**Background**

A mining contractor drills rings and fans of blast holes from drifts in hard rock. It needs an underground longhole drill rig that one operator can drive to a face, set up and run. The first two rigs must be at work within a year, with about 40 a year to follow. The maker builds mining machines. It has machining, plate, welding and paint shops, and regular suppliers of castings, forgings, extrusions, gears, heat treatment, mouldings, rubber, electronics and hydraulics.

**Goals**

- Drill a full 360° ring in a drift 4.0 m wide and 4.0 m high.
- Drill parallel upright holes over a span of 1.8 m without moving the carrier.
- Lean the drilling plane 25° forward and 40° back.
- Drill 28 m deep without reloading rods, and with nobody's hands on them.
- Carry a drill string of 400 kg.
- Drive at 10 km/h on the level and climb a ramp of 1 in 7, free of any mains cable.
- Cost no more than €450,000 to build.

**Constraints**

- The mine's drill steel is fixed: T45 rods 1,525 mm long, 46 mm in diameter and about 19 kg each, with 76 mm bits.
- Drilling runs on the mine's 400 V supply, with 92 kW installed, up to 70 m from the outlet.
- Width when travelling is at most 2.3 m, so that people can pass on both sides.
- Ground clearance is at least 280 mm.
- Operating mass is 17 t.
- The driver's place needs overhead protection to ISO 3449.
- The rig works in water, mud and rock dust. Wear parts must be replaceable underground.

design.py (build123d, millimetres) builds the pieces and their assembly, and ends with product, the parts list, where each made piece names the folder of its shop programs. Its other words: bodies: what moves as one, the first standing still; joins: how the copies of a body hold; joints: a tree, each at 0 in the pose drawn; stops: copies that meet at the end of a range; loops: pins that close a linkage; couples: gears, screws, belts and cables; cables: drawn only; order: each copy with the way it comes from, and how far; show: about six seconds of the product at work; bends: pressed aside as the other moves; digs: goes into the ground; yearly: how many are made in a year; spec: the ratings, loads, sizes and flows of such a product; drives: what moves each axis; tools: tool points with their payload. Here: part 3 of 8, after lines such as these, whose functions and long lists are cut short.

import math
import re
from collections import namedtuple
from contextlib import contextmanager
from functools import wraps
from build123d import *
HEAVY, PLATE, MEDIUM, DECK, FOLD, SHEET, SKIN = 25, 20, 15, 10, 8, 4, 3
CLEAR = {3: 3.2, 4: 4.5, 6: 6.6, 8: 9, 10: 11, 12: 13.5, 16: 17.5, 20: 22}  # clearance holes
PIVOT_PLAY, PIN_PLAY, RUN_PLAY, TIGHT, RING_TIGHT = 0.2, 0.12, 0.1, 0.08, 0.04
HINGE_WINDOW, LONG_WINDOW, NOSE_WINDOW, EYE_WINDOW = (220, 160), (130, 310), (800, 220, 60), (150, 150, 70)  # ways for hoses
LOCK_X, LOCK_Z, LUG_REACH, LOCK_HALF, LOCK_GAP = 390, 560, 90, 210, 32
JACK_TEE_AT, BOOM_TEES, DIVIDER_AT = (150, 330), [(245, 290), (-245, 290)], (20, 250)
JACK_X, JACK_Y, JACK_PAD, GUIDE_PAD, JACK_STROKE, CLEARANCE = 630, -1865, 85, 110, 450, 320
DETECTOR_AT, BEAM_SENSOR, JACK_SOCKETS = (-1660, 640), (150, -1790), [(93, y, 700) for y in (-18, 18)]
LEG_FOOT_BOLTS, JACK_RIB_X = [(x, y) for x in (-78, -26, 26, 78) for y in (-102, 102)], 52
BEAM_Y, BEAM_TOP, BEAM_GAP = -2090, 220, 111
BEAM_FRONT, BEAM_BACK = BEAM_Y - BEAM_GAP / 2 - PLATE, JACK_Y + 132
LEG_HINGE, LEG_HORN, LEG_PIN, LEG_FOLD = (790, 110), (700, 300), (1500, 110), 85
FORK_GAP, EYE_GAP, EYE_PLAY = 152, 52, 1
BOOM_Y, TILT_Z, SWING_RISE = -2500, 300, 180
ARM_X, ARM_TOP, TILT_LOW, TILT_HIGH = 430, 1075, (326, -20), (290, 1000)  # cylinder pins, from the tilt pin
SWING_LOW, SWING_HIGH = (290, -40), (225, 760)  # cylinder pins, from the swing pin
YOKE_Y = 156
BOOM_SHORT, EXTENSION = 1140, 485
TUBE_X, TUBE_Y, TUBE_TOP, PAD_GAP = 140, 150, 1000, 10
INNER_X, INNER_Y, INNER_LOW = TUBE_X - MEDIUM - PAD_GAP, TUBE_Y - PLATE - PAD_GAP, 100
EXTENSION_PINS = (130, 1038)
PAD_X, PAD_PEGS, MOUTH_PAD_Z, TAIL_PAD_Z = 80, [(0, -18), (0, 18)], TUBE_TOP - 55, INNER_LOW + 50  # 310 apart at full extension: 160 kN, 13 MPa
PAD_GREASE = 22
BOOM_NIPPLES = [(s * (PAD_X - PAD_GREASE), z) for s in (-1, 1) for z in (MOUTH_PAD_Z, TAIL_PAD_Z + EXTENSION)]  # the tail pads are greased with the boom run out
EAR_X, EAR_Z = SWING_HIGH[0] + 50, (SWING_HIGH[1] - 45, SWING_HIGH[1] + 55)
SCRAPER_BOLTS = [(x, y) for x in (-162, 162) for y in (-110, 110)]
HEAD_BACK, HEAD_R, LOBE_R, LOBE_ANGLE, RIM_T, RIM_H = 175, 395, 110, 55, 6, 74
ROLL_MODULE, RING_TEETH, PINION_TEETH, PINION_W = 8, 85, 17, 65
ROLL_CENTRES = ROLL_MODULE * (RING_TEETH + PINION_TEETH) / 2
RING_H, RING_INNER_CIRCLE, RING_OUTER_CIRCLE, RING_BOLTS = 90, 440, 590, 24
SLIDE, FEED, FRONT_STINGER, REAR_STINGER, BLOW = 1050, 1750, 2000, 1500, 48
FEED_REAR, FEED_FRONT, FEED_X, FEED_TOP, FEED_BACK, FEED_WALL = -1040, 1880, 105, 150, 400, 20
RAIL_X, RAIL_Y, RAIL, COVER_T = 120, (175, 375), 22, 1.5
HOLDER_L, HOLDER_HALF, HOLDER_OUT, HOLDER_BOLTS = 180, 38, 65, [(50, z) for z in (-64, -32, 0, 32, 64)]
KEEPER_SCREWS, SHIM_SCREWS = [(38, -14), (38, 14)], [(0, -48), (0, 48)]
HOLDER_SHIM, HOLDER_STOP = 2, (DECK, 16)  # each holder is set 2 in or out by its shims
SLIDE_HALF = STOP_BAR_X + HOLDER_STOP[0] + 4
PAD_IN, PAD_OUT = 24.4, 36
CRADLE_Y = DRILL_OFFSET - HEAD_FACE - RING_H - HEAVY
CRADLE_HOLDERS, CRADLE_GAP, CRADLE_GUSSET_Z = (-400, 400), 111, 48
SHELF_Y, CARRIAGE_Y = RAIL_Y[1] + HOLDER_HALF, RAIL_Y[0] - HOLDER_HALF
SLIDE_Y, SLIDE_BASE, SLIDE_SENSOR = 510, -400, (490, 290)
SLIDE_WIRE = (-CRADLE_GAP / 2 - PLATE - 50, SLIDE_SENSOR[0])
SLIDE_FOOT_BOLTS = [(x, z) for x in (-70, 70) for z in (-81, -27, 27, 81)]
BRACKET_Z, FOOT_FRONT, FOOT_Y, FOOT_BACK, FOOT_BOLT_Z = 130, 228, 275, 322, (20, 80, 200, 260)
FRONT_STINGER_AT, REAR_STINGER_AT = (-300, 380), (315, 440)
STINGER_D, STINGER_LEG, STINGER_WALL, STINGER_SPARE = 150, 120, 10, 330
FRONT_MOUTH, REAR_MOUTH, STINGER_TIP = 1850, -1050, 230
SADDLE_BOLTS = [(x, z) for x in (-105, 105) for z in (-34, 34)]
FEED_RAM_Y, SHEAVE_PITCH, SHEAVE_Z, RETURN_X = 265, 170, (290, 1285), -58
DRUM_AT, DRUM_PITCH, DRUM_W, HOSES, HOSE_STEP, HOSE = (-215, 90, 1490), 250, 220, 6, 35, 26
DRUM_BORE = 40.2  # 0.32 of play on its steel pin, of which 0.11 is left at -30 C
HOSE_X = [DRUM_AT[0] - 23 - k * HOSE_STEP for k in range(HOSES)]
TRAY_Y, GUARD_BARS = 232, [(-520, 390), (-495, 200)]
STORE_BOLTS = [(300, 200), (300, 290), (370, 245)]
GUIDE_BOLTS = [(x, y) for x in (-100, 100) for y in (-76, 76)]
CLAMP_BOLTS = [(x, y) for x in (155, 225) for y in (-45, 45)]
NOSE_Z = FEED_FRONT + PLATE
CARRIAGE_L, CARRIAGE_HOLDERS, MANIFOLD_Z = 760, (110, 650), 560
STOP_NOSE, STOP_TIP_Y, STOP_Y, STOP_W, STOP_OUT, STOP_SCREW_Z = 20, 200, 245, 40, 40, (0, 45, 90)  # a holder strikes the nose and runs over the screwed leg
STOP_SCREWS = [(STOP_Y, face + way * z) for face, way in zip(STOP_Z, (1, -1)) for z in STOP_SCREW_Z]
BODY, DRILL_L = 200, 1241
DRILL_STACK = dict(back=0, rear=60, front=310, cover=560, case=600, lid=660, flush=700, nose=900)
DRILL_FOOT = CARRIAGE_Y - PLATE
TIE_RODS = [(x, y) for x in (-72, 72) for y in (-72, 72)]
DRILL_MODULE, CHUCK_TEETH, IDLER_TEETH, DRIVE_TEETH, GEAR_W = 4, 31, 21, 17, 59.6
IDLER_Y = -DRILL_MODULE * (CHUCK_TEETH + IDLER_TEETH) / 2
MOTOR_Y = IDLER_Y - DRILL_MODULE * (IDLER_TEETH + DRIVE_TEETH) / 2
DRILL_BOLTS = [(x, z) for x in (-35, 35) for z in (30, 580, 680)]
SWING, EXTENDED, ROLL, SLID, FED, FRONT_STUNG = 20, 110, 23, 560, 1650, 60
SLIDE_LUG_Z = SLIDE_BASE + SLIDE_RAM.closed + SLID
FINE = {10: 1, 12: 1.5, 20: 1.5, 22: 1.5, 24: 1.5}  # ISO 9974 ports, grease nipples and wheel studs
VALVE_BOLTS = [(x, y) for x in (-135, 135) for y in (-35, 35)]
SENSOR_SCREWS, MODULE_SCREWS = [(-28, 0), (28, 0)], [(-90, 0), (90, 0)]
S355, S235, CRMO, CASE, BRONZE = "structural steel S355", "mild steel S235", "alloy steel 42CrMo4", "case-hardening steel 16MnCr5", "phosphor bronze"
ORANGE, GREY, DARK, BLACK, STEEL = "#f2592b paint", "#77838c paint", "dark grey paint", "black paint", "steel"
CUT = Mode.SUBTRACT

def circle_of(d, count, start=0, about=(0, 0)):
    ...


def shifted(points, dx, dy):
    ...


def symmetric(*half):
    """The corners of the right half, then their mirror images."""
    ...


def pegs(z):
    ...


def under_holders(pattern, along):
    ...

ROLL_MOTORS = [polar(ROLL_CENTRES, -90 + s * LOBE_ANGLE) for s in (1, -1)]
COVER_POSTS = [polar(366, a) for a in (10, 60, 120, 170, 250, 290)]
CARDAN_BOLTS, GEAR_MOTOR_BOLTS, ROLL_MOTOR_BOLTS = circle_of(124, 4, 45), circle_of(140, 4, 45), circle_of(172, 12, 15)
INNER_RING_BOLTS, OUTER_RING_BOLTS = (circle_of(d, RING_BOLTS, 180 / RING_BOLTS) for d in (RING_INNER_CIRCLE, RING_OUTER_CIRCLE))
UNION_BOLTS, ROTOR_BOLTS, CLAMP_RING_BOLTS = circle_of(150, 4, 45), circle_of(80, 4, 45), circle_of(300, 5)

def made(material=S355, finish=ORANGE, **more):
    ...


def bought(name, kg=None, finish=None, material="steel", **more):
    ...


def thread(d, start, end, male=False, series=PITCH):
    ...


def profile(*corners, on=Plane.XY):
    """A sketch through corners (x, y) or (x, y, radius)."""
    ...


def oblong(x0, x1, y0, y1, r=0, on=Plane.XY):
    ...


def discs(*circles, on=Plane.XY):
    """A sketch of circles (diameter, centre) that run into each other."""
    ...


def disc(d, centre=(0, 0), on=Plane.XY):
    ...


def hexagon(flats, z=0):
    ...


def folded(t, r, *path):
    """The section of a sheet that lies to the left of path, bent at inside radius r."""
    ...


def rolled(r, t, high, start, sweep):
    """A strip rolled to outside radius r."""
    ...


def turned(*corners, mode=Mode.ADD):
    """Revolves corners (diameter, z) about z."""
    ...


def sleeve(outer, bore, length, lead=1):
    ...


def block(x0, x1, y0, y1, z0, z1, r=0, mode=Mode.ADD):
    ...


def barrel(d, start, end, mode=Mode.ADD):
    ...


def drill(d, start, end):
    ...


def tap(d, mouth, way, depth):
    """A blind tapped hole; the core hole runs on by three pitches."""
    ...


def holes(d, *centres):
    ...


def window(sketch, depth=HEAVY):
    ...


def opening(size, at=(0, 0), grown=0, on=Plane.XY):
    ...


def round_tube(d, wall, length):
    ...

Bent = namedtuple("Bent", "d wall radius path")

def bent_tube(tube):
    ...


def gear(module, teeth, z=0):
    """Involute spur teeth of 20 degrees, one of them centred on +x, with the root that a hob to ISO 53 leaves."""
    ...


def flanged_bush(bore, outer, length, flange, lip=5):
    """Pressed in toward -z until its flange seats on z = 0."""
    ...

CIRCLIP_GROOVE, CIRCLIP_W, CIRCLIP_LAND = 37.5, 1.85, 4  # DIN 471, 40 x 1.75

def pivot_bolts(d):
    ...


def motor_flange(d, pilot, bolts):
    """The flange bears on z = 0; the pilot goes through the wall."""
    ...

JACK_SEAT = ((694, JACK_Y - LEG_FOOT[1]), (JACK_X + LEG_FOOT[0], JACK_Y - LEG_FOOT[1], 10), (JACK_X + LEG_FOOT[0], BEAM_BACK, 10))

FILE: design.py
@made()
def make_stabiliser_sole():
    with BuildPart() as part:
        extrude(profile(*symmetric((690, BEAM_Y - 110, 20), *JACK_SEAT)), PLATE)
    return part.part


@made()
def make_stabiliser_wall():
    with BuildPart() as part:
        extrude(profile(*symmetric((875, PLATE, 70), (875, 200, 60), (750, 362, 55), (650, 362, 55), (570, BEAM_TOP - HEAVY))), PLATE)
        for s in (-1, 1):
            holes(130.4, (s * LEG_HINGE[0], LEG_HINGE[1]))
            holes(40, (s * LEG_HORN[0], LEG_HORN[1]))
    return part.part


@made()
def make_stabiliser_back():
    with BuildPart() as part:
        extrude(oblong(-725, 725, PLATE, BEAM_TOP - HEAVY), PLATE)
        holes(90, (-250, 110), (250, 110))
    return part.part


@made()
def make_stabiliser_top():
    with BuildPart() as part:
        extrude(profile(*symmetric((560, BEAM_FRONT), (560, BEAM_Y + BEAM_GAP / 2 + PLATE), (694, BEAM_Y + BEAM_GAP / 2 + PLATE), *JACK_SEAT)), HEAVY)
        holes(20, *shifted(LEG_FOOT_BOLTS, JACK_X, JACK_Y), *shifted(LEG_FOOT_BOLTS, -JACK_X, JACK_Y))
        holes(6, *shifted([(y, x) for x, y in SENSOR_SCREWS], *BEAM_SENSOR))
    return part.part


@made()
def make_jack_rib():
    with BuildPart() as part:
        extrude(oblong(BEAM_Y + BEAM_GAP / 2 + PLATE, BEAM_BACK - PLATE, PLATE, BEAM_TOP - HEAVY), PLATE)
    return part.part


@made()
def make_tilt_bracket():
    with BuildPart() as part:
        wall, top, sole = BEAM_FRONT - BOOM_Y, BEAM_TOP - TILT_Z, PLATE - TILT_Z
        extrude(profile((wall, sole), (wall - 60, sole), (-90, -75, 80), (-90, 95, 85), (375, 42, 50), (480, top), (wall, top)), HEAVY)
        holes(130.4, (0, 0))
        holes(50, TILT_LOW)
    return part.part


@made()
def make_tilt_boss():
    with BuildPart() as part:
        sleeve(130, 85, FORK_GAP - 12)
    return part.part


@made(BRONZE, "bronze")
def make_tilt_bush():
    return flanged_bush(70, 85, 55, 110, 5.5)


LEG_KNEE, LEG_TOE = (1370, 265), (1660, 70)


@made()
def make_outrigger_plate():
    with BuildPart() as part:
        extrude(profile((705, 25, 80), (1250, 55, 300), (1480, PLATE), (LEG_TOE[0], PLATE), LEG_TOE, LEG_KNEE, (1230, 300, 60), (1180, 380, 50), (1070, 380, 50), (995, 178, 35), (705, 195, 70)), PLATE)  # the throat clears the horn pin when the leg is folded
        window(profile((1350, 135, 8), (1110, 175, 25), (1130, 250, 25)))
        holes(70, LEG_HINGE)
        holes(10, *shifted(pivot_bolts(70), *LEG_HINGE))
        holes(40, LEG_PIN)
    return part.part


@made()
def make_outrigger_shoe():
    with BuildPart() as part:
        extrude(oblong(1470, 1690, -125, 125, 25), PLATE)
    return part.part


@made()
def make_outrigger_cover():
    with BuildPart() as part:
        extrude(oblong(0, math.dist(LEG_KNEE, LEG_TOE), -FORK_GAP / 2 - PLATE, FORK_GAP / 2 + PLATE), DECK)
    return part.part


# ---------------------------------------------------------------- Tilt frame: origin on the tilt pin


ARM_WEB_Y, LASER_AT, TILT_SENSOR, BOOM_SENSOR = 182, (-55, 274), (235, 760), (-88, 560)
HOSE_BRIDGE = Bent(34, 3, 70, [(-ARM_X, 0, 0), (-ARM_X, 0, 150), (ARM_X, 0, 150), (ARM_X, 0, 0)])
HOSE_RING_X, HOSE_RING_D, BRIDGE_Y, BOOM_VALVES_Z = 170, 260, 215, 400
ARM_WEB_LOW, ARM_WEB_BEND, ARM_ARCH_R, ARM_ARCH_TOP, CHEEK_HALF = 420, 15, 80, 460, 110
YOKE_HALF, YOKE_LOW, YOKE_RIB_Z, YOKE_TOP, YOKE_HORN = ARM_X - FORK_GAP / 2 - PLATE, 70, 85, 580, 700


@made()
def make_tilt_arm_cheek():
    with BuildPart() as part:
        extrude(profile((-YOKE_Y, 270), (-YOKE_Y, 0, 60), (-60, -CHEEK_HALF, 80), (110, -CHEEK_HALF, 100), (260, 60, 150), (380, 900, 200), (380, ARM_TOP, 70), (ARM_WEB_Y, ARM_TOP, ARM_WEB_BEND),
                        (ARM_WEB_Y, ARM_WEB_LOW), (65, CHEEK_HALF, 80), (-75, CHEEK_HALF, 70), (-130, 270)), PLATE)  # the swing cylinder leans into its throat
        holes(70, (0, 0))
        holes(10, *pivot_bolts(70))
        holes(50, TILT_HIGH)
        holes(6, *shifted(SENSOR_SCREWS, *TILT_SENSOR))
    return part.part


@made()
def make_tilt_arm_web():
    with BuildPart() as part:
        extrude(folded(DECK, ARM_WEB_BEND, (ARM_WEB_Y, ARM_WEB_LOW), (ARM_WEB_Y, ARM_TOP), (312, ARM_TOP)), FORK_GAP / 2 + PLATE, both=True)
        window(disc(2 * ARM_ARCH_R, (ARM_ARCH_TOP - ARM_ARCH_R, 0), on=Plane.YZ.offset(ARM_WEB_Y)))  # the cylinder's gland swings in here
        for x, y in shifted([(y, x) for x, y in SENSOR_SCREWS], *LASER_AT):
            drill(6, (y, ARM_TOP + DECK, x), (y, ARM_TOP, x))
    return part.part


@made()
def make_yoke_front_plate():
    with BuildPart() as part:
        extrude(profile(*symmetric((100, -20, 100), (320, YOKE_LOW, 100), (ARM_X + 105, YOKE_LOW, 15), (ARM_X + 105, 275, 15), (320, 275, 100), (100, 350, 100))), HEAVY)  # deepest at the swing pin
        holes(150.4, (0, SWING_RISE))
        holes(40, *((s * SWING_LOW[0], SWING_RISE + SWING_LOW[1]) for s in (-1, 1)))
    return part.part


@made()
def make_yoke_rear_plate():
    with BuildPart() as part:
        extrude(profile(*symmetric((YOKE_HALF, YOKE_LOW), (YOKE_HALF, YOKE_HORN), (YOKE_HALF - 15, YOKE_HORN), (260, YOKE_TOP, 150))), HEAVY)  # welded to the arms' webs, it carries the outer cheeks too
        holes(8, *shifted(VALVE_BOLTS, 0, BOOM_VALVES_Z))
        holes(6, *(p for at in BOOM_TEES for p in shifted([(y, x) for x, y in SENSOR_SCREWS], *at)))
        holes(150.4, (0, SWING_RISE))
        holes(40, *((s * SWING_LOW[0], SWING_RISE + SWING_LOW[1]) for s in (-1, 1)))
    return part.part


@made()
def make_swing_collar():
    with BuildPart() as part:
        turned((102, -HEAVY), (148, -HEAVY), (150, 1 - HEAVY), (150, 0), (180, 0), (180, 20), (170, HEAVY), (102, HEAVY), (100, HEAVY - 1), (100, 1 - HEAVY))
        for x, y in pivot_bolts(100):
            tap(10, (x, y, HEAVY), (0, 0, -1), 18)
    return part.part


@made(S235)
def make_hose_bridge():
    with BuildPart() as part:
        bent_tube(HOSE_BRIDGE)
    return part.part


@made(S235)
def make_hose_ring():
    with BuildPart() as part:
        extrude(disc(HOSE_RING_D), FOLD)
        holes(HOSE_RING_D - 50, (0, 0))
        block(-60, 60, HOSE_RING_D / 2 - 6, HOSE_RING_D, 0, FOLD, mode=CUT)  # a flat to weld on
    return part.part


# ---------------------------------------------------------------- Boom: origin on the swing pin


@made()
def make_boom_face_plate():
    with BuildPart() as part:
        extrude(profile(*symmetric((75, -105, 80), (TUBE_X, 95), (TUBE_X, EAR_Z[0] - 65, 60), (EAR_X + PLATE, EAR_Z[0]), (EAR_X + PLATE, EAR_Z[1]), (TUBE_X, EAR_Z[1] + 65, 60), (TUBE_X, TUBE_TOP))), PLATE)
        holes(160.4, (0, 0))
        holes(64, *symmetric(SWING_HIGH))  # the cylinders' pins go in through these
        holes(12, *pegs(MOUTH_PAD_Z))
        holes(10, *BOOM_NIPPLES)
    return part.part

@made()
def make_boom_side_plate():
    with BuildPart() as part:
        extrude(oblong(PLATE - TUBE_Y, TUBE_Y - PLATE, 95, TUBE_TOP), MEDIUM)
        holes(40, (0, EXTENSION_PINS[0]))
        holes(12, *pegs(MOUTH_PAD_Z))
        holes(10, *BOOM_NIPPLES)
        holes(6, *shifted(SENSOR_SCREWS, *BOOM_SENSOR))  # sensors
    return part.part


@made()
def make_boom_foot_sleeve():
    with BuildPart() as part:
        sleeve(160, 120, 2 * TUBE_Y)
    return part.part


@made(BRONZE, "bronze")
def make_swing_bush():
    return flanged_bush(100, 120, 80, 150, 5.5)


@made()
def make_boom_ear():
    with BuildPart() as part:
        extrude(profile((TUBE_X, EAR_Z[0] - 10), (EAR_X, EAR_Z[0]), (EAR_X, EAR_Z[1]), (TUBE_X, EAR_Z[1] + 45)), PLATE)
        holes(40, SWING_HIGH)
    return part.part


@made()
def make_bridge_plate():
    with BuildPart() as part:
        extrude(oblong(PLATE - TUBE_Y, TUBE_Y - PLATE, *EAR_Z), PLATE)  # takes the ears' load to the face plates; others brace the yoke and carry the hose drum
    return part.part


@made()
def make_boom_collar():
    with BuildPart() as part:
        extrude(oblong(-180, 180, -168, 168, 15), PLATE)
        window(oblong(-TUBE_X - 0.15, TUBE_X + 0.15, -TUBE_Y - 0.15, TUBE_Y + 0.15))
        holes(8, *SCRAPER_BOLTS)
    return part.part


@made("rubber NBR", "black rubber")
def make_boom_scraper():
    with BuildPart() as part:
        extrude(oblong(-180, 180, -168, 168, 15), 5)
        window(oblong(-INNER_X - 0.2, INNER_X + 0.2, -INNER_Y - 0.2, INNER_Y + 0.2))
        holes(CLEAR[8], *SCRAPER_BOLTS)
    return part.part


@made()
def make_scraper_frame():
    with BuildPart() as part:
        extrude(oblong(-180, 180, -168, 168, 15), SHEET)
        window(oblong(-INNER_X - 12, INNER_X + 12, -INNER_Y - 6, INNER_Y + 6, 4))  # the cylinder pin's head and washer dip into it
        holes(CLEAR[8], *SCRAPER_BOLTS)
    return part.part


@made(BRONZE, "bronze")
def make_wear_pad():
    with BuildPart() as part:
        extrude(oblong(-35, 35, -45, 45, 6), PAD_GAP - 0.4)  # greased, and shimmed as it wears
        holes(CLEAR[12], *PAD_PEGS)
        holes(7, *symmetric((PAD_GREASE, 0)))
    return part.part


HEAD_TOP, HEAD_KNEE, HEAD_RIB_Z = 1400, 1230, (1084, 1196, 1294)  # the ribs stand between the slewing ring's bolts


@made()
def make_inner_side_plate():
    with BuildPart() as part:
        notch = symmetric((-INNER_Y, INNER_LOW), (-44, INNER_LOW), (-44, EXTENSION_PINS[0] + 46, 40))  # clears the cylinder's eye
        extrude(profile(*notch, (INNER_Y, HEAD_KNEE), (-20, HEAD_TOP, 22), (-HEAD_BACK, HEAD_TOP), (-HEAD_BACK, TUBE_TOP + 22), (-INNER_Y, TUBE_TOP + 22)), MEDIUM)
        holes(40, (0, EXTENSION_PINS[1]))
        holes(8, *pegs(TAIL_PAD_Z))
    return part.part


@made()
def make_inner_face_plate():
    with BuildPart() as part:
        extrude(oblong(MEDIUM - INNER_X, INNER_X - MEDIUM, INNER_LOW, HEAD_KNEE), MEDIUM)
        holes(124, (0, BOOM_SHORT))
        holes(8, *pegs(TAIL_PAD_Z))
    return part.part


@made()
def make_head_cap():
    with BuildPart() as part:
        extrude(folded(FOLD, 20, (-HEAD_BACK, HEAD_TOP), (-20, HEAD_TOP), (INNER_Y, HEAD_KNEE)), 2 * INNER_X)
    return part.part


@made()
def make_head_rib():
    with BuildPart() as part:
        extrude(profile((INNER_X, -HEAD_BACK), (340, -HEAD_BACK), (340, 15 - HEAD_BACK), (INNER_X, -35)), MEDIUM)
        holes(5, (TUBE_X + 50, BOOM_SENSOR[0] - 10))  # the encoder's wire hooks in here
    return part.part


def head_outline(inset=0):
    return discs((2 * (HEAD_R - inset), (0, 0)), *((2 * (LOBE_R - inset), at) for at in ROLL_MOTORS))


RIM_R, LOBE_RIM_R = HEAD_R - 6, LOBE_R - 6
RIM_GAP = math.degrees(math.acos((RIM_R ** 2 + ROLL_CENTRES ** 2 - LOBE_RIM_R ** 2) / (2 * RIM_R * ROLL_CENTRES)))  # half the angle that a lobe takes out of the rim
LOBE_SWEEP = 212


@made()
def make_head_plate():
    with BuildPart() as part:
        extrude(head_outline(), HEAVY)
        holes(120.4, (0, 0))
        holes(90, *ROLL_MOTORS)
        holes(16, *INNER_RING_BOLTS)
        holes(12, *(p for at in ROLL_MOTORS for p in shifted(ROLL_MOTOR_BOLTS, *at)), *UNION_BOLTS)
    return part.part


@made(S235)
def make_head_rim():
    with BuildPart() as part:
        rolled(RIM_R, RIM_T, RIM_H, LOBE_ANGLE - 90 + RIM_GAP, 360 - 2 * (LOBE_ANGLE + RIM_GAP))
    return part.part


@made(S235)
def make_head_chin():
    with BuildPart() as part:
        rolled(RIM_R, RIM_T, RIM_H, RIM_GAP - 90 - LOBE_ANGLE, 2 * (LOBE_ANGLE - RIM_GAP))
    return part.part


@made(S235)
def make_lobe_rim():
    with BuildPart() as part:
        rolled(LOBE_RIM_R, RIM_T, RIM_H, -LOBE_SWEEP / 2, LOBE_SWEEP)
    return part.part


@made()
def make_cover_post():
    with BuildPart() as part:
        extrude(disc(22), RIM_H)
        tap(8, (0, 0, RIM_H), (0, 0, -1), 20)
    return part.part


@made(S235)
def make_head_cover():
    with BuildPart() as part:
        extrude(head_outline(4), SHEET)
        holes(654, (0, 0))
        holes(CLEAR[8], *COVER_POSTS)
    return part.part


SLEWING_RING = f"sealed four-point slewing ring 400 x 696 x 90, hardened outer gear module {ROLL_MODULE}, {RING_TEETH} teeth"
ROLL_MOTOR = "orbital hydraulic motor 230 cm3 with planetary gearbox 7:1 and spring brake, 4000 N m, spline shaft 8 x 52 x 60"
SPLINES, SPLINE_BORE, SPLINE_D, SPLINE_W = 8, 52, 60, 10  # ISO 14
PINION_Z, PINION_SEAT = HEAVY + 7, HEAVY + 58
UNION = "hydraulic rotary union, two ways, 250 bar, with slip ring and angle encoder"


@bought(SLEWING_RING, 42, STEEL)
def make_slewing_inner_ring():
    with BuildPart() as part:
        turned((400, 0), (520, 0), (520, 32), (536, 40), (520, 48), (520, 70), (400, 70))
        holes(CLEAR[16], *INNER_RING_BOLTS)
    return part.part


@bought(SLEWING_RING, 82, STEEL, threads=[thread(16, (x, y, RING_H), (x, y, RING_H - 35)) for x, y in OUTER_RING_BOLTS])
def make_slewing_gear_ring():
    with BuildPart() as part:
        extrude(gear(ROLL_MODULE, RING_TEETH, 8), 63)
        barrel(650, (0, 0, 71), (0, 0, RING_H))
        turned((0, 0), (520.2, 0), (520.2, 31.9), (536.4, 40), (520.2, 48.1), (520.2, RING_H), (0, RING_H), mode=CUT)
        with Locations(*((x, y, RING_H) for x, y in OUTER_RING_BOLTS)):
            Hole(8, 35)
    return part.part


@bought(ROLL_MOTOR, 36, ORANGE, "cast iron")
def make_roll_motor_case():
    with BuildPart() as part:
        motor_flange(198, 90 - RUN_PLAY, ROLL_MOTOR_BOLTS)
        turned((0, -15), (120, -15), (140, -50), (140, -170), (124, -175), (124, -225), (100, -230), (100, -316), (90, -324), (0, -324))
        block(-32, 32, 0, 62, -300, -245, 5)
        drill(65.1, (0, 0, -60.1), (0, 0, PLATE))
    return part.part


@bought(ROLL_MOTOR, 4, STEEL, threads=[thread(12, (0, 0, PINION_SEAT), (0, 0, PINION_SEAT - 25))])
def make_roll_motor_shaft():
    with BuildPart() as part:
        barrel(65, (0, 0, -60), (0, 0, PINION_Z))
        barrel(SPLINE_BORE - 0.04, (0, 0, PINION_Z), (0, 0, PINION_SEAT))
        with Locations((0, 0, (PINION_Z + PINION_SEAT) / 2)), PolarLocations(SPLINE_D / 2 - 5.3, SPLINES):
            Box(10, SPLINE_W - 0.06, PINION_SEAT - PINION_Z)
        drill(12, (0, 0, PINION_SEAT), (0, 0, PINION_SEAT - 25))
    return part.part


@bought(f"slewing drive output pinion, module {ROLL_MODULE}, {PINION_TEETH} teeth, case-hardened, spline bore 8 x 52 x 60", 6, STEEL)
def make_roll_pinion():
    with BuildPart() as part:
        seat = PINION_SEAT - PINION_Z
        extrude(gear(ROLL_MODULE, PINION_TEETH), PINION_W)
        turned((0, 0), (SPLINE_BORE + 2, 0), (SPLINE_BORE, 1), (SPLINE_BORE, seat), (66, seat), (66, PINION_W), (0, PINION_W), mode=CUT)
        with PolarLocations(SPLINE_D / 2 - 5, SPLINES):
            Box(10, SPLINE_W, 2 * PINION_W, mode=CUT)
    return part.part


@bought(UNION, 17, STEEL)
def make_union_body():
    with BuildPart() as part:
        turned((0, -340), (120, -340), (120, 0), (176, 0), (176, 15), (70.1, 15), (70.1, -250), (0, -250))
        holes(CLEAR[12], *UNION_BOLTS)
    return part.part


@bought(UNION, 10, STEEL, threads=[thread(10, (x, y, RING_H), (x, y, RING_H - 20)) for x, y in ROTOR_BOLTS])
def make_union_spindle():
    with BuildPart() as part:
        turned((0, -249.9), (70, -249.9), (70, RING_H - 25), (104, RING_H - 25), (104, RING_H), (0, RING_H))
        for x, y in ROTOR_BOLTS:
            drill(10, (x, y, RING_H), (x, y, RING_H - 20))
        for x, y in circle_of(30, 2, 90):
            drill(11, (x, y, RING_H), (x, y, -200))  # oil channels
    return part.part


# ---------------------------------------------------------------- Cradle


@made()
def make_cradle_plate():
    with BuildPart() as part:
        extrude(profile((-190, -470, 20), (450, -470, 20), (450, -330, 20), (335, -200, 60), (335, 200, 60), (450, 330, 20), (450, 470, 20), (-190, 470, 20), (-335, 150, 200), (-335, -150, 200)), HEAVY)
        holes(CLEAR[16], *OUTER_RING_BOLTS)
        holes(CLEAR[10], *ROTOR_BOLTS)
        holes(56, (0, 0))
        holes(16, *(p for z in CRADLE_HOLDERS for p in shifted(SADDLE_BOLTS, REAR_STINGER_AT[0], z)))
    return part.part


@made()
def make_cradle_wall():
    with BuildPart() as part:
        extrude(oblong(SHELF_Y + PLATE, CRADLE_Y, -470, 470), PLATE)
        holes(40, (SLIDE_Y, SLIDE_BASE))
        holes(80, (SLIDE_Y, -200), (SLIDE_Y, 200))
        holes(6, *shifted(SENSOR_SCREWS, *SLIDE_SENSOR))
        window(oblong(SLIDE_Y - 20, CRADLE_Y + 20, -40, 40, 10))  # hoses
    return part.part


@made()
def make_cradle_shelf():
    with BuildPart() as part:
        extrude(oblong(-SLIDE_HALF, SLIDE_HALF, -HOLDER_L / 2, HOLDER_L / 2, 8), PLATE)
        holes(12, *under_holders(HOLDER_BOLTS, [0]))
    return part.part


@made()
def make_cradle_gusset():
    with BuildPart() as part:  # two close each end of a shelf into a box with wall and plate
        wall, low = CRADLE_GAP / 2 + PLATE, SHELF_Y + PLATE
        extrude(profile((wall + 10, low), (SLIDE_HALF - 6, low), (SLIDE_HALF - 26, CRADLE_Y), (wall + 10, CRADLE_Y), (wall, CRADLE_Y - 10), (wall, low + 10)), MEDIUM)
        holes(32, (-SLIDE_WIRE[0], SLIDE_WIRE[1]))  # the encoder's wire
    return part.part


@made()
def make_holder_stop():
    with BuildPart() as part:
        extrude(oblong(-HOLDER_STOP[1] / 2, HOLDER_STOP[1] / 2, 8 - HOLDER_L / 2, HOLDER_L / 2 - 8), HOLDER_STOP[0])  # takes a holder's side load
    return part.part


@made("aluminium 6061-T6")
def make_pad_holder():
    with BuildPart() as part:
        extrude(profile((4, -HOLDER_HALF), (HOLDER_OUT, -HOLDER_HALF), (HOLDER_OUT, HOLDER_HALF), (4, HOLDER_HALF), (4, PAD_OUT - 4), (PAD_OUT, 0), (4, 4 - PAD_OUT)), HOLDER_L / 2, both=True)
        for x, z in HOLDER_BOLTS:
            drill(12.5 + 2 * HOLDER_SHIM, (x, -HOLDER_HALF, z), (x, HOLDER_HALF, z))
        for y, z in SHIM_SCREWS:
            tap(8, (HOLDER_OUT, y, z), (-1, 0, 0), 17)
        for x, y in KEEPER_SCREWS:
            for s in (-1, 1):
                tap(8, (x, y, s * HOLDER_L / 2), (0, 0, -s), 14)
    return part.part


@made("stainless steel 304", "stainless steel")
def make_pad_keeper():
    with BuildPart() as part:
        notch = PAD_IN + 3
        extrude(profile((notch, 0), (notch - 18, -18), (notch - 18, -22), (48, -22, 4), (48, 22, 4), (notch - 18, 22), (notch - 18, 18)), SHEET)
        holes(CLEAR[8], *KEEPER_SCREWS)
    return part.part


@bought("laminated stainless shim, peels in leaves of 0.1, pack of 0 to 4 mm", 0.19, "stainless steel", "stainless steel 304")
def make_holder_shim():
    with BuildPart() as part:  # peeled to suit the beam at assembly, and again as the pads wear
        extrude(oblong(1 - HOLDER_HALF, HOLDER_HALF - 1, 8 - HOLDER_L / 2, HOLDER_L / 2 - 8, 3), HOLDER_SHIM)
        holes(CLEAR[8], *SHIM_SCREWS)
    return part.part


@bought("serrated hex flange bolt M12 x 100, class 10.9, DIN 6921", 0.1, "zinc steel", threads=[thread(12, (0, 0, -70), (0, 0, -100), True)])
def make_holder_bolt():
    with BuildPart() as part:
        extrude(hexagon(16), 11.5)
        turned((0, 4), (16, 4), (26, 1.8), (26, 0), (12, 0), (12, -99.4), (10.8, -100), (0, -100))
    return part.part


@made("TPU", "black plastic")
def make_slide_pad():
    with BuildPart() as part:
        extrude(profile((4, 4 - PAD_OUT), (PAD_OUT, 0), (4, PAD_OUT - 4), (4, PAD_IN - 4), (PAD_IN, 0), (4, 4 - PAD_IN)), HOLDER_L / 2, both=True)
    return part.part


# ---------------------------------------------------------------- Stingers: z = 0 at the outer tube's mouth, the leg runs out toward +z


STINGER_PIN_Z, STINGER_TAIL = 110, 135  # tubes and legs are cold drawn to EN 10305-1, true within 0.5 and 0.8
WIPER_D, WIPER_W, WIPER_SEAT = 130, 7, 5
STINGER_POINT = 25  # the hardened length


def stinger_tube(stroke):
    with BuildPart() as tube:
        extrude(disc(STINGER_D), -stroke - STINGER_SPARE)
        holes(STINGER_D - 2 * STINGER_WALL, (0, 0))
        z = 50 - stroke - STINGER_SPARE
        drill(25, (0, -STINGER_D / 2, z), (0, STINGER_D / 2, z))
    return tube.part


def stinger_leg(stroke):
    with BuildPart() as leg:
        barrel(STINGER_LEG, (0, 0, STINGER_TAIL - stroke - STINGER_SPARE), (0, 0, STINGER_PIN_Z + 50))
        holes(STINGER_LEG - 2 * STINGER_WALL, (0, 0))
        drill(25, (0, -STINGER_LEG / 2, STINGER_PIN_Z), (0, STINGER_LEG / 2, STINGER_PIN_Z))
    return leg.part


@made()
def make_rear_stinger_tube():
    return stinger_tube(REAR_STINGER)


@made()
def make_front_stinger_tube():
    return stinger_tube(FRONT_STINGER)


@made()
def make_rear_stinger_leg():
    return stinger_leg(REAR_STINGER)


@made()
def make_front_stinger_leg():
    return stinger_leg(FRONT_STINGER)


@made()
def make_stinger_mouth():
    with BuildPart() as part:
        sleeve(STINGER_D, 132, 70)
    return part.part


@made(BRONZE, "bronze")
def make_stinger_bush():
    with BuildPart() as part:
        add(flanged_bush(STINGER_LEG + 1, 132, 60, 146, WIPER_SEAT + WIPER_W))
        drill(WIPER_D, (0, 0, WIPER_SEAT), (0, 0, WIPER_SEAT + WIPER_W))
    return part.part


@bought(f"metal-cased wiper seal {STINGER_LEG} x {WIPER_D} x {WIPER_W}", 0.04, "black rubber", "rubber NBR")
def make_stinger_wiper():
    with BuildPart() as part:
        case, lip = WIPER_D + TIGHT, STINGER_LEG - 1.2
        turned((case, 0), (case, WIPER_W), (lip, WIPER_W), (lip, WIPER_W - 1), (STINGER_LEG + 5, 0))
    return part.part


@made()
def make_stinger_guide():
    with BuildPart() as part:
        sleeve(STINGER_D - 2 * STINGER_WALL - 1.2, STINGER_LEG - 2 * STINGER_WALL, 50)
    return part.part


@made(CRMO)
def make_stinger_foot():
    with BuildPart() as part:
        tip = STINGER_TIP - STINGER_PIN_Z - 50
        turned((0, -15), (97, -15), (99.4, -13), (99.4, 0), (STINGER_LEG, 0), (STINGER_LEG, 8), (8, tip), (0, tip))
    return part.part


@made()
def make_stinger_cap():
    with BuildPart() as part:
        bore = STINGER_D - 2 * STINGER_WALL
        turned((90, -DECK), (STINGER_D - 6, -DECK), (STINGER_D, 3 - DECK), (STINGER_D, 0), (bore - 0.6, 0), (bore - 0.6, 79), (bore - 2.6, 80), (100, 80), (100, 0), (90, 0))  # the hoses enter here
        drill(25, (0, -bore / 2, 50), (0, bore / 2, 50))
    return part.part


@made()
def make_stinger_saddle():
    with BuildPart() as part:
        drop = CRADLE_Y - PLATE - REAR_STINGER_AT[1]
        extrude(profile(*symmetric((98, -98, 90), (98, drop))), PLATE)
        holes(STINGER_D + 0.4, (0, 0))
    return part.part


@made()
def make_saddle_foot():
    with BuildPart() as part:
        extrude(oblong(-128, 128, -58, 58, 10), PLATE)
        holes(CLEAR[16], *SADDLE_BOLTS)
    return part.part


@made()
def make_valve_shelf():
    with BuildPart() as part:
        extrude(oblong(-125, 125, -175, 175, 15), DECK)
        holes(8, *((y, x) for x, y in VALVE_BOLTS))
    return part.part


# ---------------------------------------------------------------- Feed


def rail_bead(y):
    """A rail's diamond bead on the beam's right side, from top to bottom."""
    neck = RAIL_X - FEED_X - 3
    return [(FEED_X, y - RAIL + neck), (RAIL_X - neck, y - RAIL + neck), (RAIL_X - 1.5, y - RAIL + 1.5), (RAIL_X + 1.5, y - RAIL + 1.5), (RAIL_X + RAIL - 1.5, y - 1.5), (RAIL_X + RAIL - 1.5, y + 1.5),
            (RAIL_X + 1.5, y + RAIL - 1.5), (RAIL_X - 1.5, y + RAIL - 1.5), (RAIL_X - neck, y + RAIL - neck), (FEED_X, y + RAIL - neck)]


def rope_sheave(bore):
    rim, root, r = SHEAVE_PITCH + 16, SHEAVE_PITCH - 2 * ROPE_GROOVE, ROPE_GROOVE
    with BuildPart() as sheave:
        turned((bore + 2, -12), (rim, -12), (rim, -r), (root, -r, r), (root, r, r), (rim, r), (rim, 12), (bore + 2, 12), (bore - RING_TIGHT, 11), (bore - RING_TIGHT, -11))
    return sheave.part


def sheave_bearing(size, kg):
    return bought(f"sealed rope sheave roller bearing SL04 50{size[0] // 5:02d}-PP, {size[0]} x {size[1]} x {size[2]}", kg, STEEL)


def bearing_ring(size, inner):
    bore, outer, half = *size[:2], size[2] / 2
    race, lip, shoulder = ((bore + outer) / 2 + 2 + 0.04 * (not inner), (bore + outer) / 2 - 4 + 0.2 * (not inner), half - 3 + 0.03 * (not inner))
    seat, end = (bore, half) if inner else (outer, half - 0.5)
    with BuildPart() as ring:
        turned((seat, -end), (lip, -end), (lip, -shoulder), (race, -shoulder), (race, shoulder), (lip, shoulder), (lip, end), (seat, end))
    return ring.part


END_BOLTS = [(s * RAIL_X, y) for s in (-1, 1) for y in RAIL_Y]
ROPE_Y = (FEED_RAM_Y - SHEAVE_PITCH / 2, FEED_RAM_Y + SHEAVE_PITCH / 2)
PULL_BEARING, ROPE_D, ROPE_GROOVE, FORK_X = (40, 68, 38), 11, 6, 36  # the pull sheave carries 62 kN, its twin for the return rope 31
DRUM_BAR_BOLTS, STUB_END = [(-50, 1205), (-50, 1305)], RETURN_X - PULL_BEARING[2] / 2
LUG_H, LUG_Z = 64, (115, 700)
RIB, RIB_BACK, SHOE_Z, SHOE_BOLTS = 10, 325, (150, 1140), [(-28, 58), (28, 58)]  # the barrel's shoes run behind two ribs in the beam
FEED_RAM = f"hydraulic feed cylinder 63/45 x {FEED // 2}, fed through its rod, with sheave fork, stub axle, two shoe lugs and load-holding valve, 200 bar"
COVER_L = (FEED_FRONT - FEED_REAR) / 2  # two lengths end to end on each rail
HOOP_HALF, TRAY_HOOP_X, TRAY_HOOP_Z = 118, -338, 250
GUARD_HOOP = Bent(34, 3, 70, [(-HOOP_HALF, 0, 0), (-HOOP_HALF, 0, 165), (HOOP_HALF, 0, 165), (HOOP_HALF, 0, 0)])
ENCODER_AT, FEED_VALVES, FEED_MODULE, FEED_SENSOR, BUNDLE_EYE = (45, 205), (-350, -70), (-350, -370), (-530, -370), (-605, -230)


@made("aluminium 6063-T6")
def make_feed_beam():
    with BuildPart() as part:
        inside = FEED_X - FEED_WALL
        rib = [(inside, RIB_BACK), (inside - RIB, RIB_BACK), (inside - RIB, RIB_BACK - RIB), (inside, RIB_BACK - RIB)]
        extrude(profile(*symmetric((inside, FEED_BACK - FEED_WALL), *rib, (inside, FEED_TOP), (FEED_X, FEED_TOP), *rail_bead(RAIL_Y[0]), *rail_bead(RAIL_Y[1]), (FEED_X, FEED_BACK)), on=Plane.XY.offset(FEED_REAR)), FEED_FRONT - FEED_REAR)
        for x, y in END_BOLTS:
            tap(16, (x, y, FEED_REAR), (0, 0, 1), 36)
            tap(16, (x, y, FEED_FRONT), (0, 0, -1), 36)
        for z in FOOT_BOLT_Z:
            drill(24, (-FEED_X, FOOT_Y, z), (FEED_X, FOOT_Y, z))
        for y, z in STOP_SCREWS:
            drill(10, (-FEED_X, y, z), (FEED_X, y, z))
        for x, z in shifted(SLIDE_FOOT_BOLTS, 0, SLIDE_LUG_Z):
            drill(24, (x, FEED_BACK, z), (x, FEED_BACK - FEED_WALL, z))
    return part.part


@bought("key-locking thread insert M16 in M24x1.5 x 20, stainless", 0.04, "stainless steel", "stainless steel 303", threads=[thread(24, (0, 0, 0), (0, 0, -FEED_WALL), True, FINE), thread(16, (0, 0, 0), (0, 0, -FEED_WALL))])
def make_thread_insert():
    with BuildPart() as part:
        turned((16, 0), (24, 0), (24, 1 - FEED_WALL), (22, -FEED_WALL), (16, -FEED_WALL))
    return part.part


@made("stainless steel 304", "stainless steel")
def make_rail_cover():
    with BuildPart() as part:
        half = RAIL / math.sqrt(2)
        extrude(folded(COVER_T, 2, (-half, half - 14), (-half, half), (half, half), (half, -half), (half - 14, -half)), COVER_L)
    return part.part


@made()
def make_carriage_stop():
    with BuildPart() as part:
        near, far, end = STOP_Y - STOP_W / 2, STOP_Y + STOP_W / 2, STOP_SCREW_Z[-1] + STOP_W / 2
        extrude(profile((STOP_TIP_Y, -STOP_NOSE), (far, -STOP_NOSE), (far, end), (near, end), (near, 0, 10), (STOP_TIP_Y, 0)), STOP_OUT)
        holes(CLEAR[10], *((STOP_Y, z) for z in STOP_SCREW_Z))
    return part.part


@made()
def make_feed_tail_plate():
    with BuildPart() as part:
        extrude(oblong(-155, 155, FEED_TOP - 8, FEED_BACK + 8, 25), HEAVY)
        holes(CLEAR[16], *END_BOLTS)
        holes(CLEAR[20], (0, FEED_RAM_Y))
        holes(CLEAR[16], (0, ROPE_Y[1]))
        holes(6, *shifted(SENSOR_SCREWS, *ENCODER_AT))
        holes(44, (-55, 320), (55, 320))  # hoses
    return part.part


@made()
def make_feed_nose_plate():
    with BuildPart() as part:
        extrude(profile((-265, -135, 30), (265, -135, 30), (265, 130, 30), (410, 190, 30), (410, 325, 30), (160, 410, 30), (-100, 410, 20), (-100, 515, 25), (-170, 515, 30), (-230, 480, 40), (-560, 480, 60), (-540, 150, 40), (-265, 150, 40)), PLATE)
        holes(90, (0, 0))
        holes(STINGER_D + 0.4, FRONT_STINGER_AT)
        holes(34.6, *GUARD_BARS)
        holes(5, SLIDE_WIRE)  # the slide encoder's wire hooks in here
        holes(CLEAR[16], *END_BOLTS, *GUIDE_BOLTS, (RETURN_X, ROPE_Y[1]))
        holes(16, *STORE_BOLTS)
        holes(6, *shifted([(y, x) for x, y in SENSOR_SCREWS], *DIVIDER_AT))
        holes(12, *((s * x, y) for s in (-1, 1) for x, y in CLAMP_BOLTS))
    return part.part


@made()
def make_slide_foot():
    with BuildPart() as part:
        extrude(oblong(-98, 98, -108, 108, 12), PLATE)
        holes(CLEAR[16], *SLIDE_FOOT_BOLTS)
    return part.part


@made()
def make_fork_lug():
    with BuildPart() as part:
        extrude(profile((-LUG_REACH, -60), (48, -48, 44), (48, 40, 44), (-LUG_REACH, 105)), PLATE)
        holes(40, (0, 0))
    return part.part


@bought(FEED_RAM, 23, "chrome", threads=[thread(12, (FORK_X, y, z), (FORK_X - 16.9, y, z)) for y, z in DRUM_BAR_BOLTS] + [thread(10, (x, y, z), (x, y, z + PLATE)) for x, y in SHOE_BOLTS for z in SHOE_Z])
def make_feed_barrel():
    with BuildPart() as part:
        for z in SHOE_Z:
            block(-45, 45, 33, 72, z, z + PLATE, 4)
        for x, y in SHOE_BOLTS:
            drill(10, (x, y, SHOE_Z[0]), (x, y, SHOE_Z[1] + PLATE))
        turned((45.1, 150), (75, 150), (75, 1180), (0, 1180), (0, 290 + FEED / 2), (63, 290 + FEED / 2), (63, 230), (45.1, 230))
        for x in (FORK_X - 16.9, -FORK_X):
            extrude(oblong(-70, 70, 1166, 1330, 12, Plane.YZ.offset(x)), 16.9)
        drill(PULL_BEARING[0], (-FORK_X, 0, SHEAVE_Z[1]), (FORK_X, 0, SHEAVE_Z[1]))
        for y, z in DRUM_BAR_BOLTS:
            drill(12, (FORK_X, y, z), (0, y, z))
        seat, shoulder = PULL_BEARING[0] - 0.01, 2 * RETURN_X - STUB_END
        for d, x0, x1 in ((50, -32, shoulder), (seat, shoulder, STUB_END), (CIRCLIP_GROOVE, STUB_END, STUB_END - CIRCLIP_W), (seat, STUB_END - CIRCLIP_W, STUB_END - 5)):
            barrel(d, (x0, 0, SHEAVE_Z[0]), (x1, 0, SHEAVE_Z[0]))
    return part.part


@bought("shaft circlip DIN 471 40 x 1.75, groove 37.5 x 1.85", 0.006, "blackened steel", "spring steel", flexible=True)
def make_sheave_circlip():
    with BuildPart() as part:
        extrude(disc(45, (0, 0.6)), 1.75)
        holes(CIRCLIP_GROOVE, (0, 0))
        block(-2.5, 2.5, -25, 0, 0, 1.75, mode=CUT)
    return part.part


@made("acetal (POM)", "light grey plastic")
def make_barrel_shoe():
    with BuildPart() as part:
        wall, rib, floor = FEED_X - FEED_WALL - 0.3, RIB_BACK - FEED_RAM_Y + 0.3, FEED_BACK - FEED_WALL - FEED_RAM_Y - 0.3
        extrude(profile(*symmetric((50, 42, 4), (wall - RIB - 2, rib), (wall, rib, 2), (wall, floor, 3))), PLATE)
        for x in (0, RETURN_X):
            window(oblong(x - 9, x + 9, SHEAVE_PITCH / 2 - 9, floor + 10, 8))  # the ropes pass here
        holes(CLEAR[10], *SHOE_BOLTS)
    return part.part


@bought(FEED_RAM, 13, "chrome", threads=[thread(20, (0, 0, 0), (0, 0, 36))])
def make_feed_rod():
    with BuildPart() as part:
        turned((20, 0), (45, 0), (45, 230 + FEED / 2), (62.9, 230 + FEED / 2), (62.9, 290 + FEED / 2), (0, 290 + FEED / 2), (0, 36), (20, 36))
    return part.part


@made(CRMO, "blackened steel")
def make_pull_sheave():
    return rope_sheave(PULL_BEARING[1])


@sheave_bearing(PULL_BEARING, 0.3)
def make_pull_sheave_outer_ring():
    return bearing_ring(PULL_BEARING, False)


@sheave_bearing(PULL_BEARING, 0.26)
def make_pull_sheave_inner_ring():
    return bearing_ring(PULL_BEARING, True)


@bought("swaged stud terminal M16 x 100 for 11 mm wire rope", 0.3, "zinc steel", threads=[thread(16, (0, 0, 55), (0, 0, -45), True)])
def make_rope_tensioner():
    with BuildPart() as part:
        extrude(hexagon(22, 55), 12)
        turned((0, -45), (16, -45), (16, 55), (20, 55), (20, 110), (0, 110))
    return part.part


@bought("swaged stud terminal M16 for 11 mm wire rope", 0.2, "zinc steel", threads=[thread(16, (0, 0, 0), (0, 0, -20), True)])
def make_rope_terminal():
    with BuildPart() as part:
        extrude(hexagon(22), 12)
        turned((0, -20), (16, -20), (16, 0), (20, 0), (20, 55), (0, 55))
    return part.part


@made()
def make_drum_bar():
    with BuildPart() as part:
        start, top = FEED_REAR + FED / 2, FEED_TOP - 5
        extrude(profile((190, start + 1180, 10), (236, start + 1180, 10), (236, DRUM_AT[2] + 50, 30), (top, DRUM_AT[2] + 50), (top, DRUM_AT[2] - 50), (190, DRUM_AT[2] - 90, 20)), HEAVY)
        holes(CLEAR[12], *shifted(DRUM_BAR_BOLTS, FEED_RAM_Y, start))
        holes(5, (ENCODER_AT[1], start + 1186))  # the encoder's wire hooks in here
    return part.part


@made("acetal (POM)", "light grey plastic")
def make_hose_drum():
    with BuildPart() as part:
        rim, root = DRUM_PITCH + 6, DRUM_PITCH - HOSE - 2
        grooves = [(d, DRUM_AT[0] - x - 0.5 + z) for x in HOSE_X for d, z in ((rim, -14.5), (root, -14.5), (root, 14.5), (rim, 14.5))]
        turned((DRUM_BORE + 2, 0), (rim, 0), *grooves, (rim, DRUM_W), (DRUM_BORE + 2, DRUM_W), (DRUM_BORE, DRUM_W - 1), (DRUM_BORE, 1))
    return part.part


@made()
def make_bracket_foot():
    with BuildPart() as part:
        extrude(oblong(FOOT_FRONT, FOOT_BACK, FOOT_BOLT_Z[0] - 28, FOOT_BOLT_Z[-1] + 28, 8), PLATE)
        holes(CLEAR[16], *((FOOT_Y, z) for z in FOOT_BOLT_Z))
    return part.part


@made()
def make_bracket_gusset():
    with BuildPart() as part:
        extrude(profile((0, 0), (110, 0), (110, 12), (12, 125), (0, 125)), MEDIUM / 2, both=True)
    return part.part


@made()
def make_hose_bulkhead():
    with BuildPart() as part:
        x = -FEED_X - PLATE
        extrude(profile((x, FOOT_FRONT), (x, FOOT_BACK), (-207, FOOT_BACK, 8), (-207, 480, 70), (-560, 480, 60), (-540, 160, 30), (-207, 160, 15), (-207, FOOT_FRONT, 8)), PLATE)
        holes(STINGER_D + 0.4, FRONT_STINGER_AT)
        window(oblong(HOSE_X[-1] - 18, HOSE_X[0] + 11, 185, TRAY_Y, 10))
    return part.part


@made(S235)
def make_hose_tray():
    with BuildPart() as part:
        extrude(folded(SHEET, 6, (HOSE_X[-1] - 40, TRAY_Y - 40), (HOSE_X[-1] - 40, TRAY_Y), (HOSE_X[0] + 32, TRAY_Y), (HOSE_X[0] + 32, TRAY_Y - 40)), FEED_FRONT - BRACKET_Z - PLATE - 2)
    return part.part


@made()
def make_tray_stay():
    with BuildPart() as part:
        x, y = FRONT_STINGER_AT
        extrude(profile((x - 130, TRAY_Y + SHEET), (x + 85, TRAY_Y + SHEET), (x + 95, y + 95, 85), (x - 95, y + 95, 85)), DECK)
        holes(STINGER_D + 0.4, FRONT_STINGER_AT)
    return part.part


@made(S235)
def make_guard_hoop():
    with BuildPart() as part:
        bent_tube(GUARD_HOOP)
    return part.part


@made(S235)
def make_guard_bar():
    with BuildPart() as part:
        round_tube(34, 4, NOSE_Z - BRACKET_Z - PLATE)
    return part.part


@made("stainless steel 304", "stainless steel")
def make_hose_rail():
    with BuildPart() as part:
        round_tube(34, 4, NOSE_Z - BRACKET_Z - PLATE)
    return part.part


@made()
def make_feed_valve_shelf():
    with BuildPart() as part:
        extrude(profile((-205, BRACKET_Z), (-520, BRACKET_Z), (-520, -60, 20), (-700, -130, 40), (-700, -330, 40), (-500, -470, 40), (-205, -470, 20)), DECK)
        holes(8, *shifted([(y, x) for x, y in VALVE_BOLTS], *FEED_VALVES))
        holes(6, *shifted(MODULE_SCREWS, *FEED_MODULE), *shifted(SENSOR_SCREWS, *FEED_SENSOR))
        window(opening(EYE_WINDOW, BUNDLE_EYE))  # the hose bundle runs through here
    return part.part


# ---------------------------------------------------------------- Carriage and rock drill: z from the drill's back


def drill_section(top=-BODY / 2):
    """The milled parts of the drill stand on the carriage; the gear case rises to the motor."""
    return profile(*symmetric((BODY / 2, top, 25 if top == -BODY / 2 else 60), (BODY / 2, DRILL_FOOT, 6)))


def drill_feet(z):
    for x, _ in DRILL_BOLTS[::3]:
        tap(16, (x, DRILL_FOOT, z), (0, -1, 0), 26)


def drill_body(length):
    block(-BODY / 2, BODY / 2, -BODY / 2, BODY / 2, 0, length, 25)
    holes(CLEAR[20], *TIE_RODS)

def oil_gallery(d, x, y, mouth, port_z, port_d):
    """A blind hole down to its last port; past a port smaller than itself the drill's point runs on."""
    if port_d > d:
        drill(d, (x, y, mouth), (x, y, port_z))
    else:
        end, tip = (port_z + math.copysign(port_d / 2 + cone, port_z - mouth) for cone in (0, 0.3 * d))
        revolve(profile((x, mouth), (x + d / 2, mouth), (x + d / 2, end), (x, tip), on=Plane.XZ.offset(-y)), Axis((x, y, 0), (0, 0, 1)), mode=CUT)


def oil_port(d, way, z, to=0):
    """A tapped port in the side that faces way, and its gallery to the bore, or to a ring groove at radius to."""
    out, middle, core = Vector(*way), Vector(0, 0, z), d - FINE[d]
    mouth = middle + out * (BODY / 2)
    drill(d, mouth, mouth - out * min(d + 4, 19))
    drill(core, mouth, middle + out * to)
    if to:
        with Locations(Plane(middle + out * (to - 0.15 * core), z_dir=out)):
            Cone(0, core / 2, 0.3 * core, mode=CUT)


def liner(bore, length):
    """Honed to size after pressing; the seal lies in its outer end, behind a chamber that drains to return."""
    out, a, b = 80 + TIGHT, LEAK_OFF - 4, LEAK_OFF + 4
    with BuildPart() as part:
        turned((bore + 10, 0), (out, 0), (out, a), (74, a), (74, b), (out, b), (out, length - 2), (79, length), (bore + 2, length), (bore, length - 1), (bore, b), (bore + 3, b), (bore + 3, 8), (bore + 10, 8))
        drill(5, (0, -41, LEAK_OFF), (0, 41, LEAK_OFF))
    return part.part


def ring_groove(outside, z):
    """Corners of the groove for an O-ring of 3 mm cord, which it squeezes by a quarter."""
    root = outside + RUN_PLAY - 4.6
    return [(outside, z - 2), (root, z - 2), (root, z + 2), (outside, z + 2)]


def o_ring(bore):
    with BuildPart() as part:
        Torus(bore / 2 - 1.15, 1.5)
    return part.part


def u_cup(rod):
    with BuildPart() as part:
        turned(*((rod + d, z) for d, z in ((5, 3.9), (3, 7), (1.2, 7), (-RUN_PLAY, 5.7), (0.5, 2.8), (0.5, 0), (9.5, 0), (9.5, 2.8), (10, 5.7), (8.8, 7), (7, 7))))
    return part.part


def port_ring(d, z):
    for x, y in circle_of(GUIDE_D, 8)[:4]:
        drill(d, (x, y, z), (-x, -y, z))


# Pressure always lies on the piston's front step (327 mm2) and lifts it, until its front land uncovers the pilot port. The pilot oil then drives the distributor
# forward (465 mm2 against 229), pressure reaches the rear step (1034 mm2), and the piston strikes. Its groove has by then joined pilot to return, and the distributor
# goes back. At 200 bar: stroke 41, 480 J, 46 Hz, 22 kW, 115 l/min.
# On an idle blow the front land shuts the pressure ports 4 past the strike, and the trapped oil stops the piston within the shank's float; its tail stays in the rear seal.
# Pressure on the damper's step (2011 mm2, 40 kN) holds it forward against the feed; the recoil drives it back through an orifice.
# Without percussion it rests on the floor of its cup. The feed still goes through sleeve and thrust bearing then, and the shank's collar stays 3 clear of the chuck.
CASE_TOP = MOTOR_Y - 62
REAR_STEM, LAND, STEM, PISTON_FILLET, LANDS = 40, 54, 50, 1.5, ((315, 375), (414, 446))
SPOOL, SPOOL_STEP, SPOOL_COLLAR, SPOOL_BORE, SPOOL_Z, SPOOL_TRAVEL = 72, 74, 76, 60, 172, 14
GUIDE_D, GUIDE_Z, GUIDE_END, THRUST_Z, SHANK_FLOAT = 100, 200, 322, 551, 16
SLEEVE_D = 70 - RUN_PLAY
REAR_LINER, FRONT_LINER, LEAK_OFF, BACK_PILOT = (85, 140), (470, 520), 14, 10
CUP_D, CUP_PILOT, CUP_SEALS, DAMPER_TAIL, DAMPER_HEAD, DAMPER_SEALS, DAMPER_BACK, DAMPER_PORT, RECOIL = 120, 4, (532, 554), 92, 105, (534, 557), 530, 543, 4
PILOT_Z, RETURN_Z, PRESSURE_Z = (207, 419), (236, 380), (276, 446)  # in the valve cylinder, in the percussion cylinder
DRAIN_Z = (REAR_LINER[0] + LEAK_OFF, FRONT_LINER[1] - LEAK_OFF)
OIL_WAYS = [  # side, gallery, and its ports (thread, height) in the valve cylinder and in the percussion cylinder; the gallery ends at the last
    ((-1, 0), 13.5, [(24, PRESSURE_Z[0])], [(20, PRESSURE_Z[1])]),
    ((1, 0), 17.5, [(24, PRESSURE_Z[0])], [(20, PRESSURE_Z[1]), (12, DAMPER_PORT)]),
    ((0, -1), 17.5, [(20, RETURN_Z[0]), (12, DRAIN_Z[0])], [(12, RETURN_Z[1]), (12, DRAIN_Z[1])]),
    ((0, 1), 9, [(12, PILOT_Z[0])], [(24, PILOT_Z[1])]),
]
GALLERY_R, WATER_PORT, MIST_PORT = 72, 795, 730
GUIDE_PLAY, LAND_PLAY, SPIGOT_PLAY = 0.04, 0.12, 0.03  # on the diameter: the liners keep the lands 0.025 or more off the cylinder
PISTON_SIZES = (REAR_STEM - GUIDE_PLAY, LAND - LAND_PLAY, STEM - GUIDE_PLAY)
RING_PORTS = [(LAND, d, z - wide / 2 - DRILL_STACK["front"], z + wide / 2 - DRILL_STACK["front"]) for d, z, wide in ((62, RETURN_Z[1], 11), (62, PILOT_Z[1], 23), (84, PRESSURE_Z[1], 8))]  # oil lies evenly all round the lands
HEAD_SEAT, WEEP, WEEP_LAND, DRILL_LINER = 750, 12, 20, 80
SEAL_NOSE = 58.6  # the rear water seal snaps in behind it
WATER_SEAL = (SEAL_NOSE, 60, WEEP_LAND, WEEP_LAND + 7.5)
WEEP_Z = (HEAD_SEAT + WEEP, DRILL_STACK["nose"] - DRILL_LINER + 8)  # one behind each water seal
LINER_WEEP = (STEM, STEM + 4, DRILL_STACK["nose"] - WEEP_Z[1] - 3, DRILL_STACK["nose"] - WEEP_Z[1] + 3)
CHUCK_WASHER, COLLAR_D, COLLAR_ROOM = 2, 66, RECOIL + 2
CHUCK_GEAR = (38.2 + CHUCK_WASHER, GEAR_W - 2 * CHUCK_WASHER)
PINION_JOURNAL, PINION_BEARING_D, PINION_BEARING_W, PINION_NECK = 49.99, 62, 25, 26
ACCUMULATORS = [((0, -1), RETURN_Z[0]), ((-1, 0), PRESSURE_Z[1]), ((1, 0), PRESSURE_Z[1])]  # charged to 4, 60 and 60 bar
CASE_DOWELS = [(-72, IDLER_Y - 34), (72, IDLER_Y - 34)]
ROTATION_MOTOR = "orbital hydraulic motor 200 cm3, 610 N m, SAE A flange, shaft 32"
IDLER_JOURNAL, IDLER_BORE, IDLER_BEARING_W, DOWEL_D = 34.99, 46.98, 17, 25.04  # h5 and N6


@made()
def make_carriage_plate():
    with BuildPart() as part:
        extrude(oblong(-SLIDE_HALF, SLIDE_HALF, 5, CARRIAGE_L, 15), PLATE)
        holes(12, *under_holders(HOLDER_BOLTS, CARRIAGE_HOLDERS))
        holes(CLEAR[16], *DRILL_BOLTS)
    return part.part


@made()
def make_rope_lug():
    with BuildPart() as part:
        block(-18, 18, -LUG_H / 2, LUG_H / 2, -60, 0)
        tap(16, (0, ROPE_Y[0] - CARRIAGE_Y - LUG_H / 2, 0), (0, 0, -1), 26)
    return part.part


@made()
def make_hose_manifold():
    with BuildPart() as part:
        y = DRUM_AT[1] - DRUM_PITCH / 2
        extrude(profile((-135, DRILL_FOOT), (-188, DRILL_FOOT), (-200, y + 35, 20), (HOSE_X[-1] - 35, y + 35, 15), (HOSE_X[-1] - 35, y - 35, 15), (-190, y - 35, 30), (-190, 75, 10)), MEDIUM)
        holes(HOSE + 2, *((x, y) for x in HOSE_X))
    return part.part


@made(CRMO, GREY)
def make_back_head():
    with BuildPart() as part:
        extrude(drill_section(), DRILL_STACK["rear"])
        holes(CLEAR[20], *TIE_RODS)
        drill(REAR_STEM + 1, (0, 0, DRILL_STACK["rear"]), (0, 0, DRILL_STACK["rear"] - BLOW))
        drill(80, (0, 0, DRILL_STACK["rear"]), (0, 0, DRILL_STACK["rear"] - BACK_PILOT))
        holes(7, (0, 0))  # vent
        drill_feet(30)
    return part.part


@made(CRMO, STEEL)
def make_back_ring():
    with BuildPart() as part:
        sleeve(80 - RUN_PLAY, REAR_STEM + 1, REAR_LINER[0] - DRILL_STACK["rear"] + BACK_PILOT, 0.5)  # centres the back head, and backs liner and seal
    return part.part


@made(CRMO, GREY)
def make_valve_cylinder():
    with BuildPart() as part:
        start = DRILL_STACK["rear"]
        drill_body(250)
        turned((0, 0), (82, 0), (80, 1), (80, 80), (SPOOL_BORE, 80), (SPOOL_BORE, SPOOL_Z - start), (SPOOL, SPOOL_Z - start), (SPOOL, GUIDE_Z - start), (GUIDE_D, GUIDE_Z - start), (GUIDE_D, 249.5),
               (GUIDE_D + 1, 250), (0, 250), mode=CUT)
        for way, gallery, ports, _ in OIL_WAYS:
            x, y = (GALLERY_R * v for v in way)
            for d, z in ports:
                oil_port(d, way, z - start)
            oil_gallery(gallery, x, y, 250, z - start, d)
            drill(22, (x, y, 250), (x, y, 249))
            with Locations((x, y, 249 - 3.3)):
                Cone(0, 11, 6.6, mode=CUT)  # squeezes the O-ring by a quarter
        oil_port(24, (-1, 0), RETURN_Z[0] - start)
    return part.part


@bought("O-ring 18 x 2, NBR 90", 0.0003, "black rubber", "rubber NBR")
def make_gallery_seal():
    with BuildPart() as part:
        Torus(10, 1)
    return part.part


@bought("O-ring 100 x 3, NBR 90", 0.003, "black rubber", "rubber NBR")
def make_guide_seal():
    with BuildPart() as part:
        Torus(GUIDE_D / 2 + 1.5, 1.5)
    return part.part
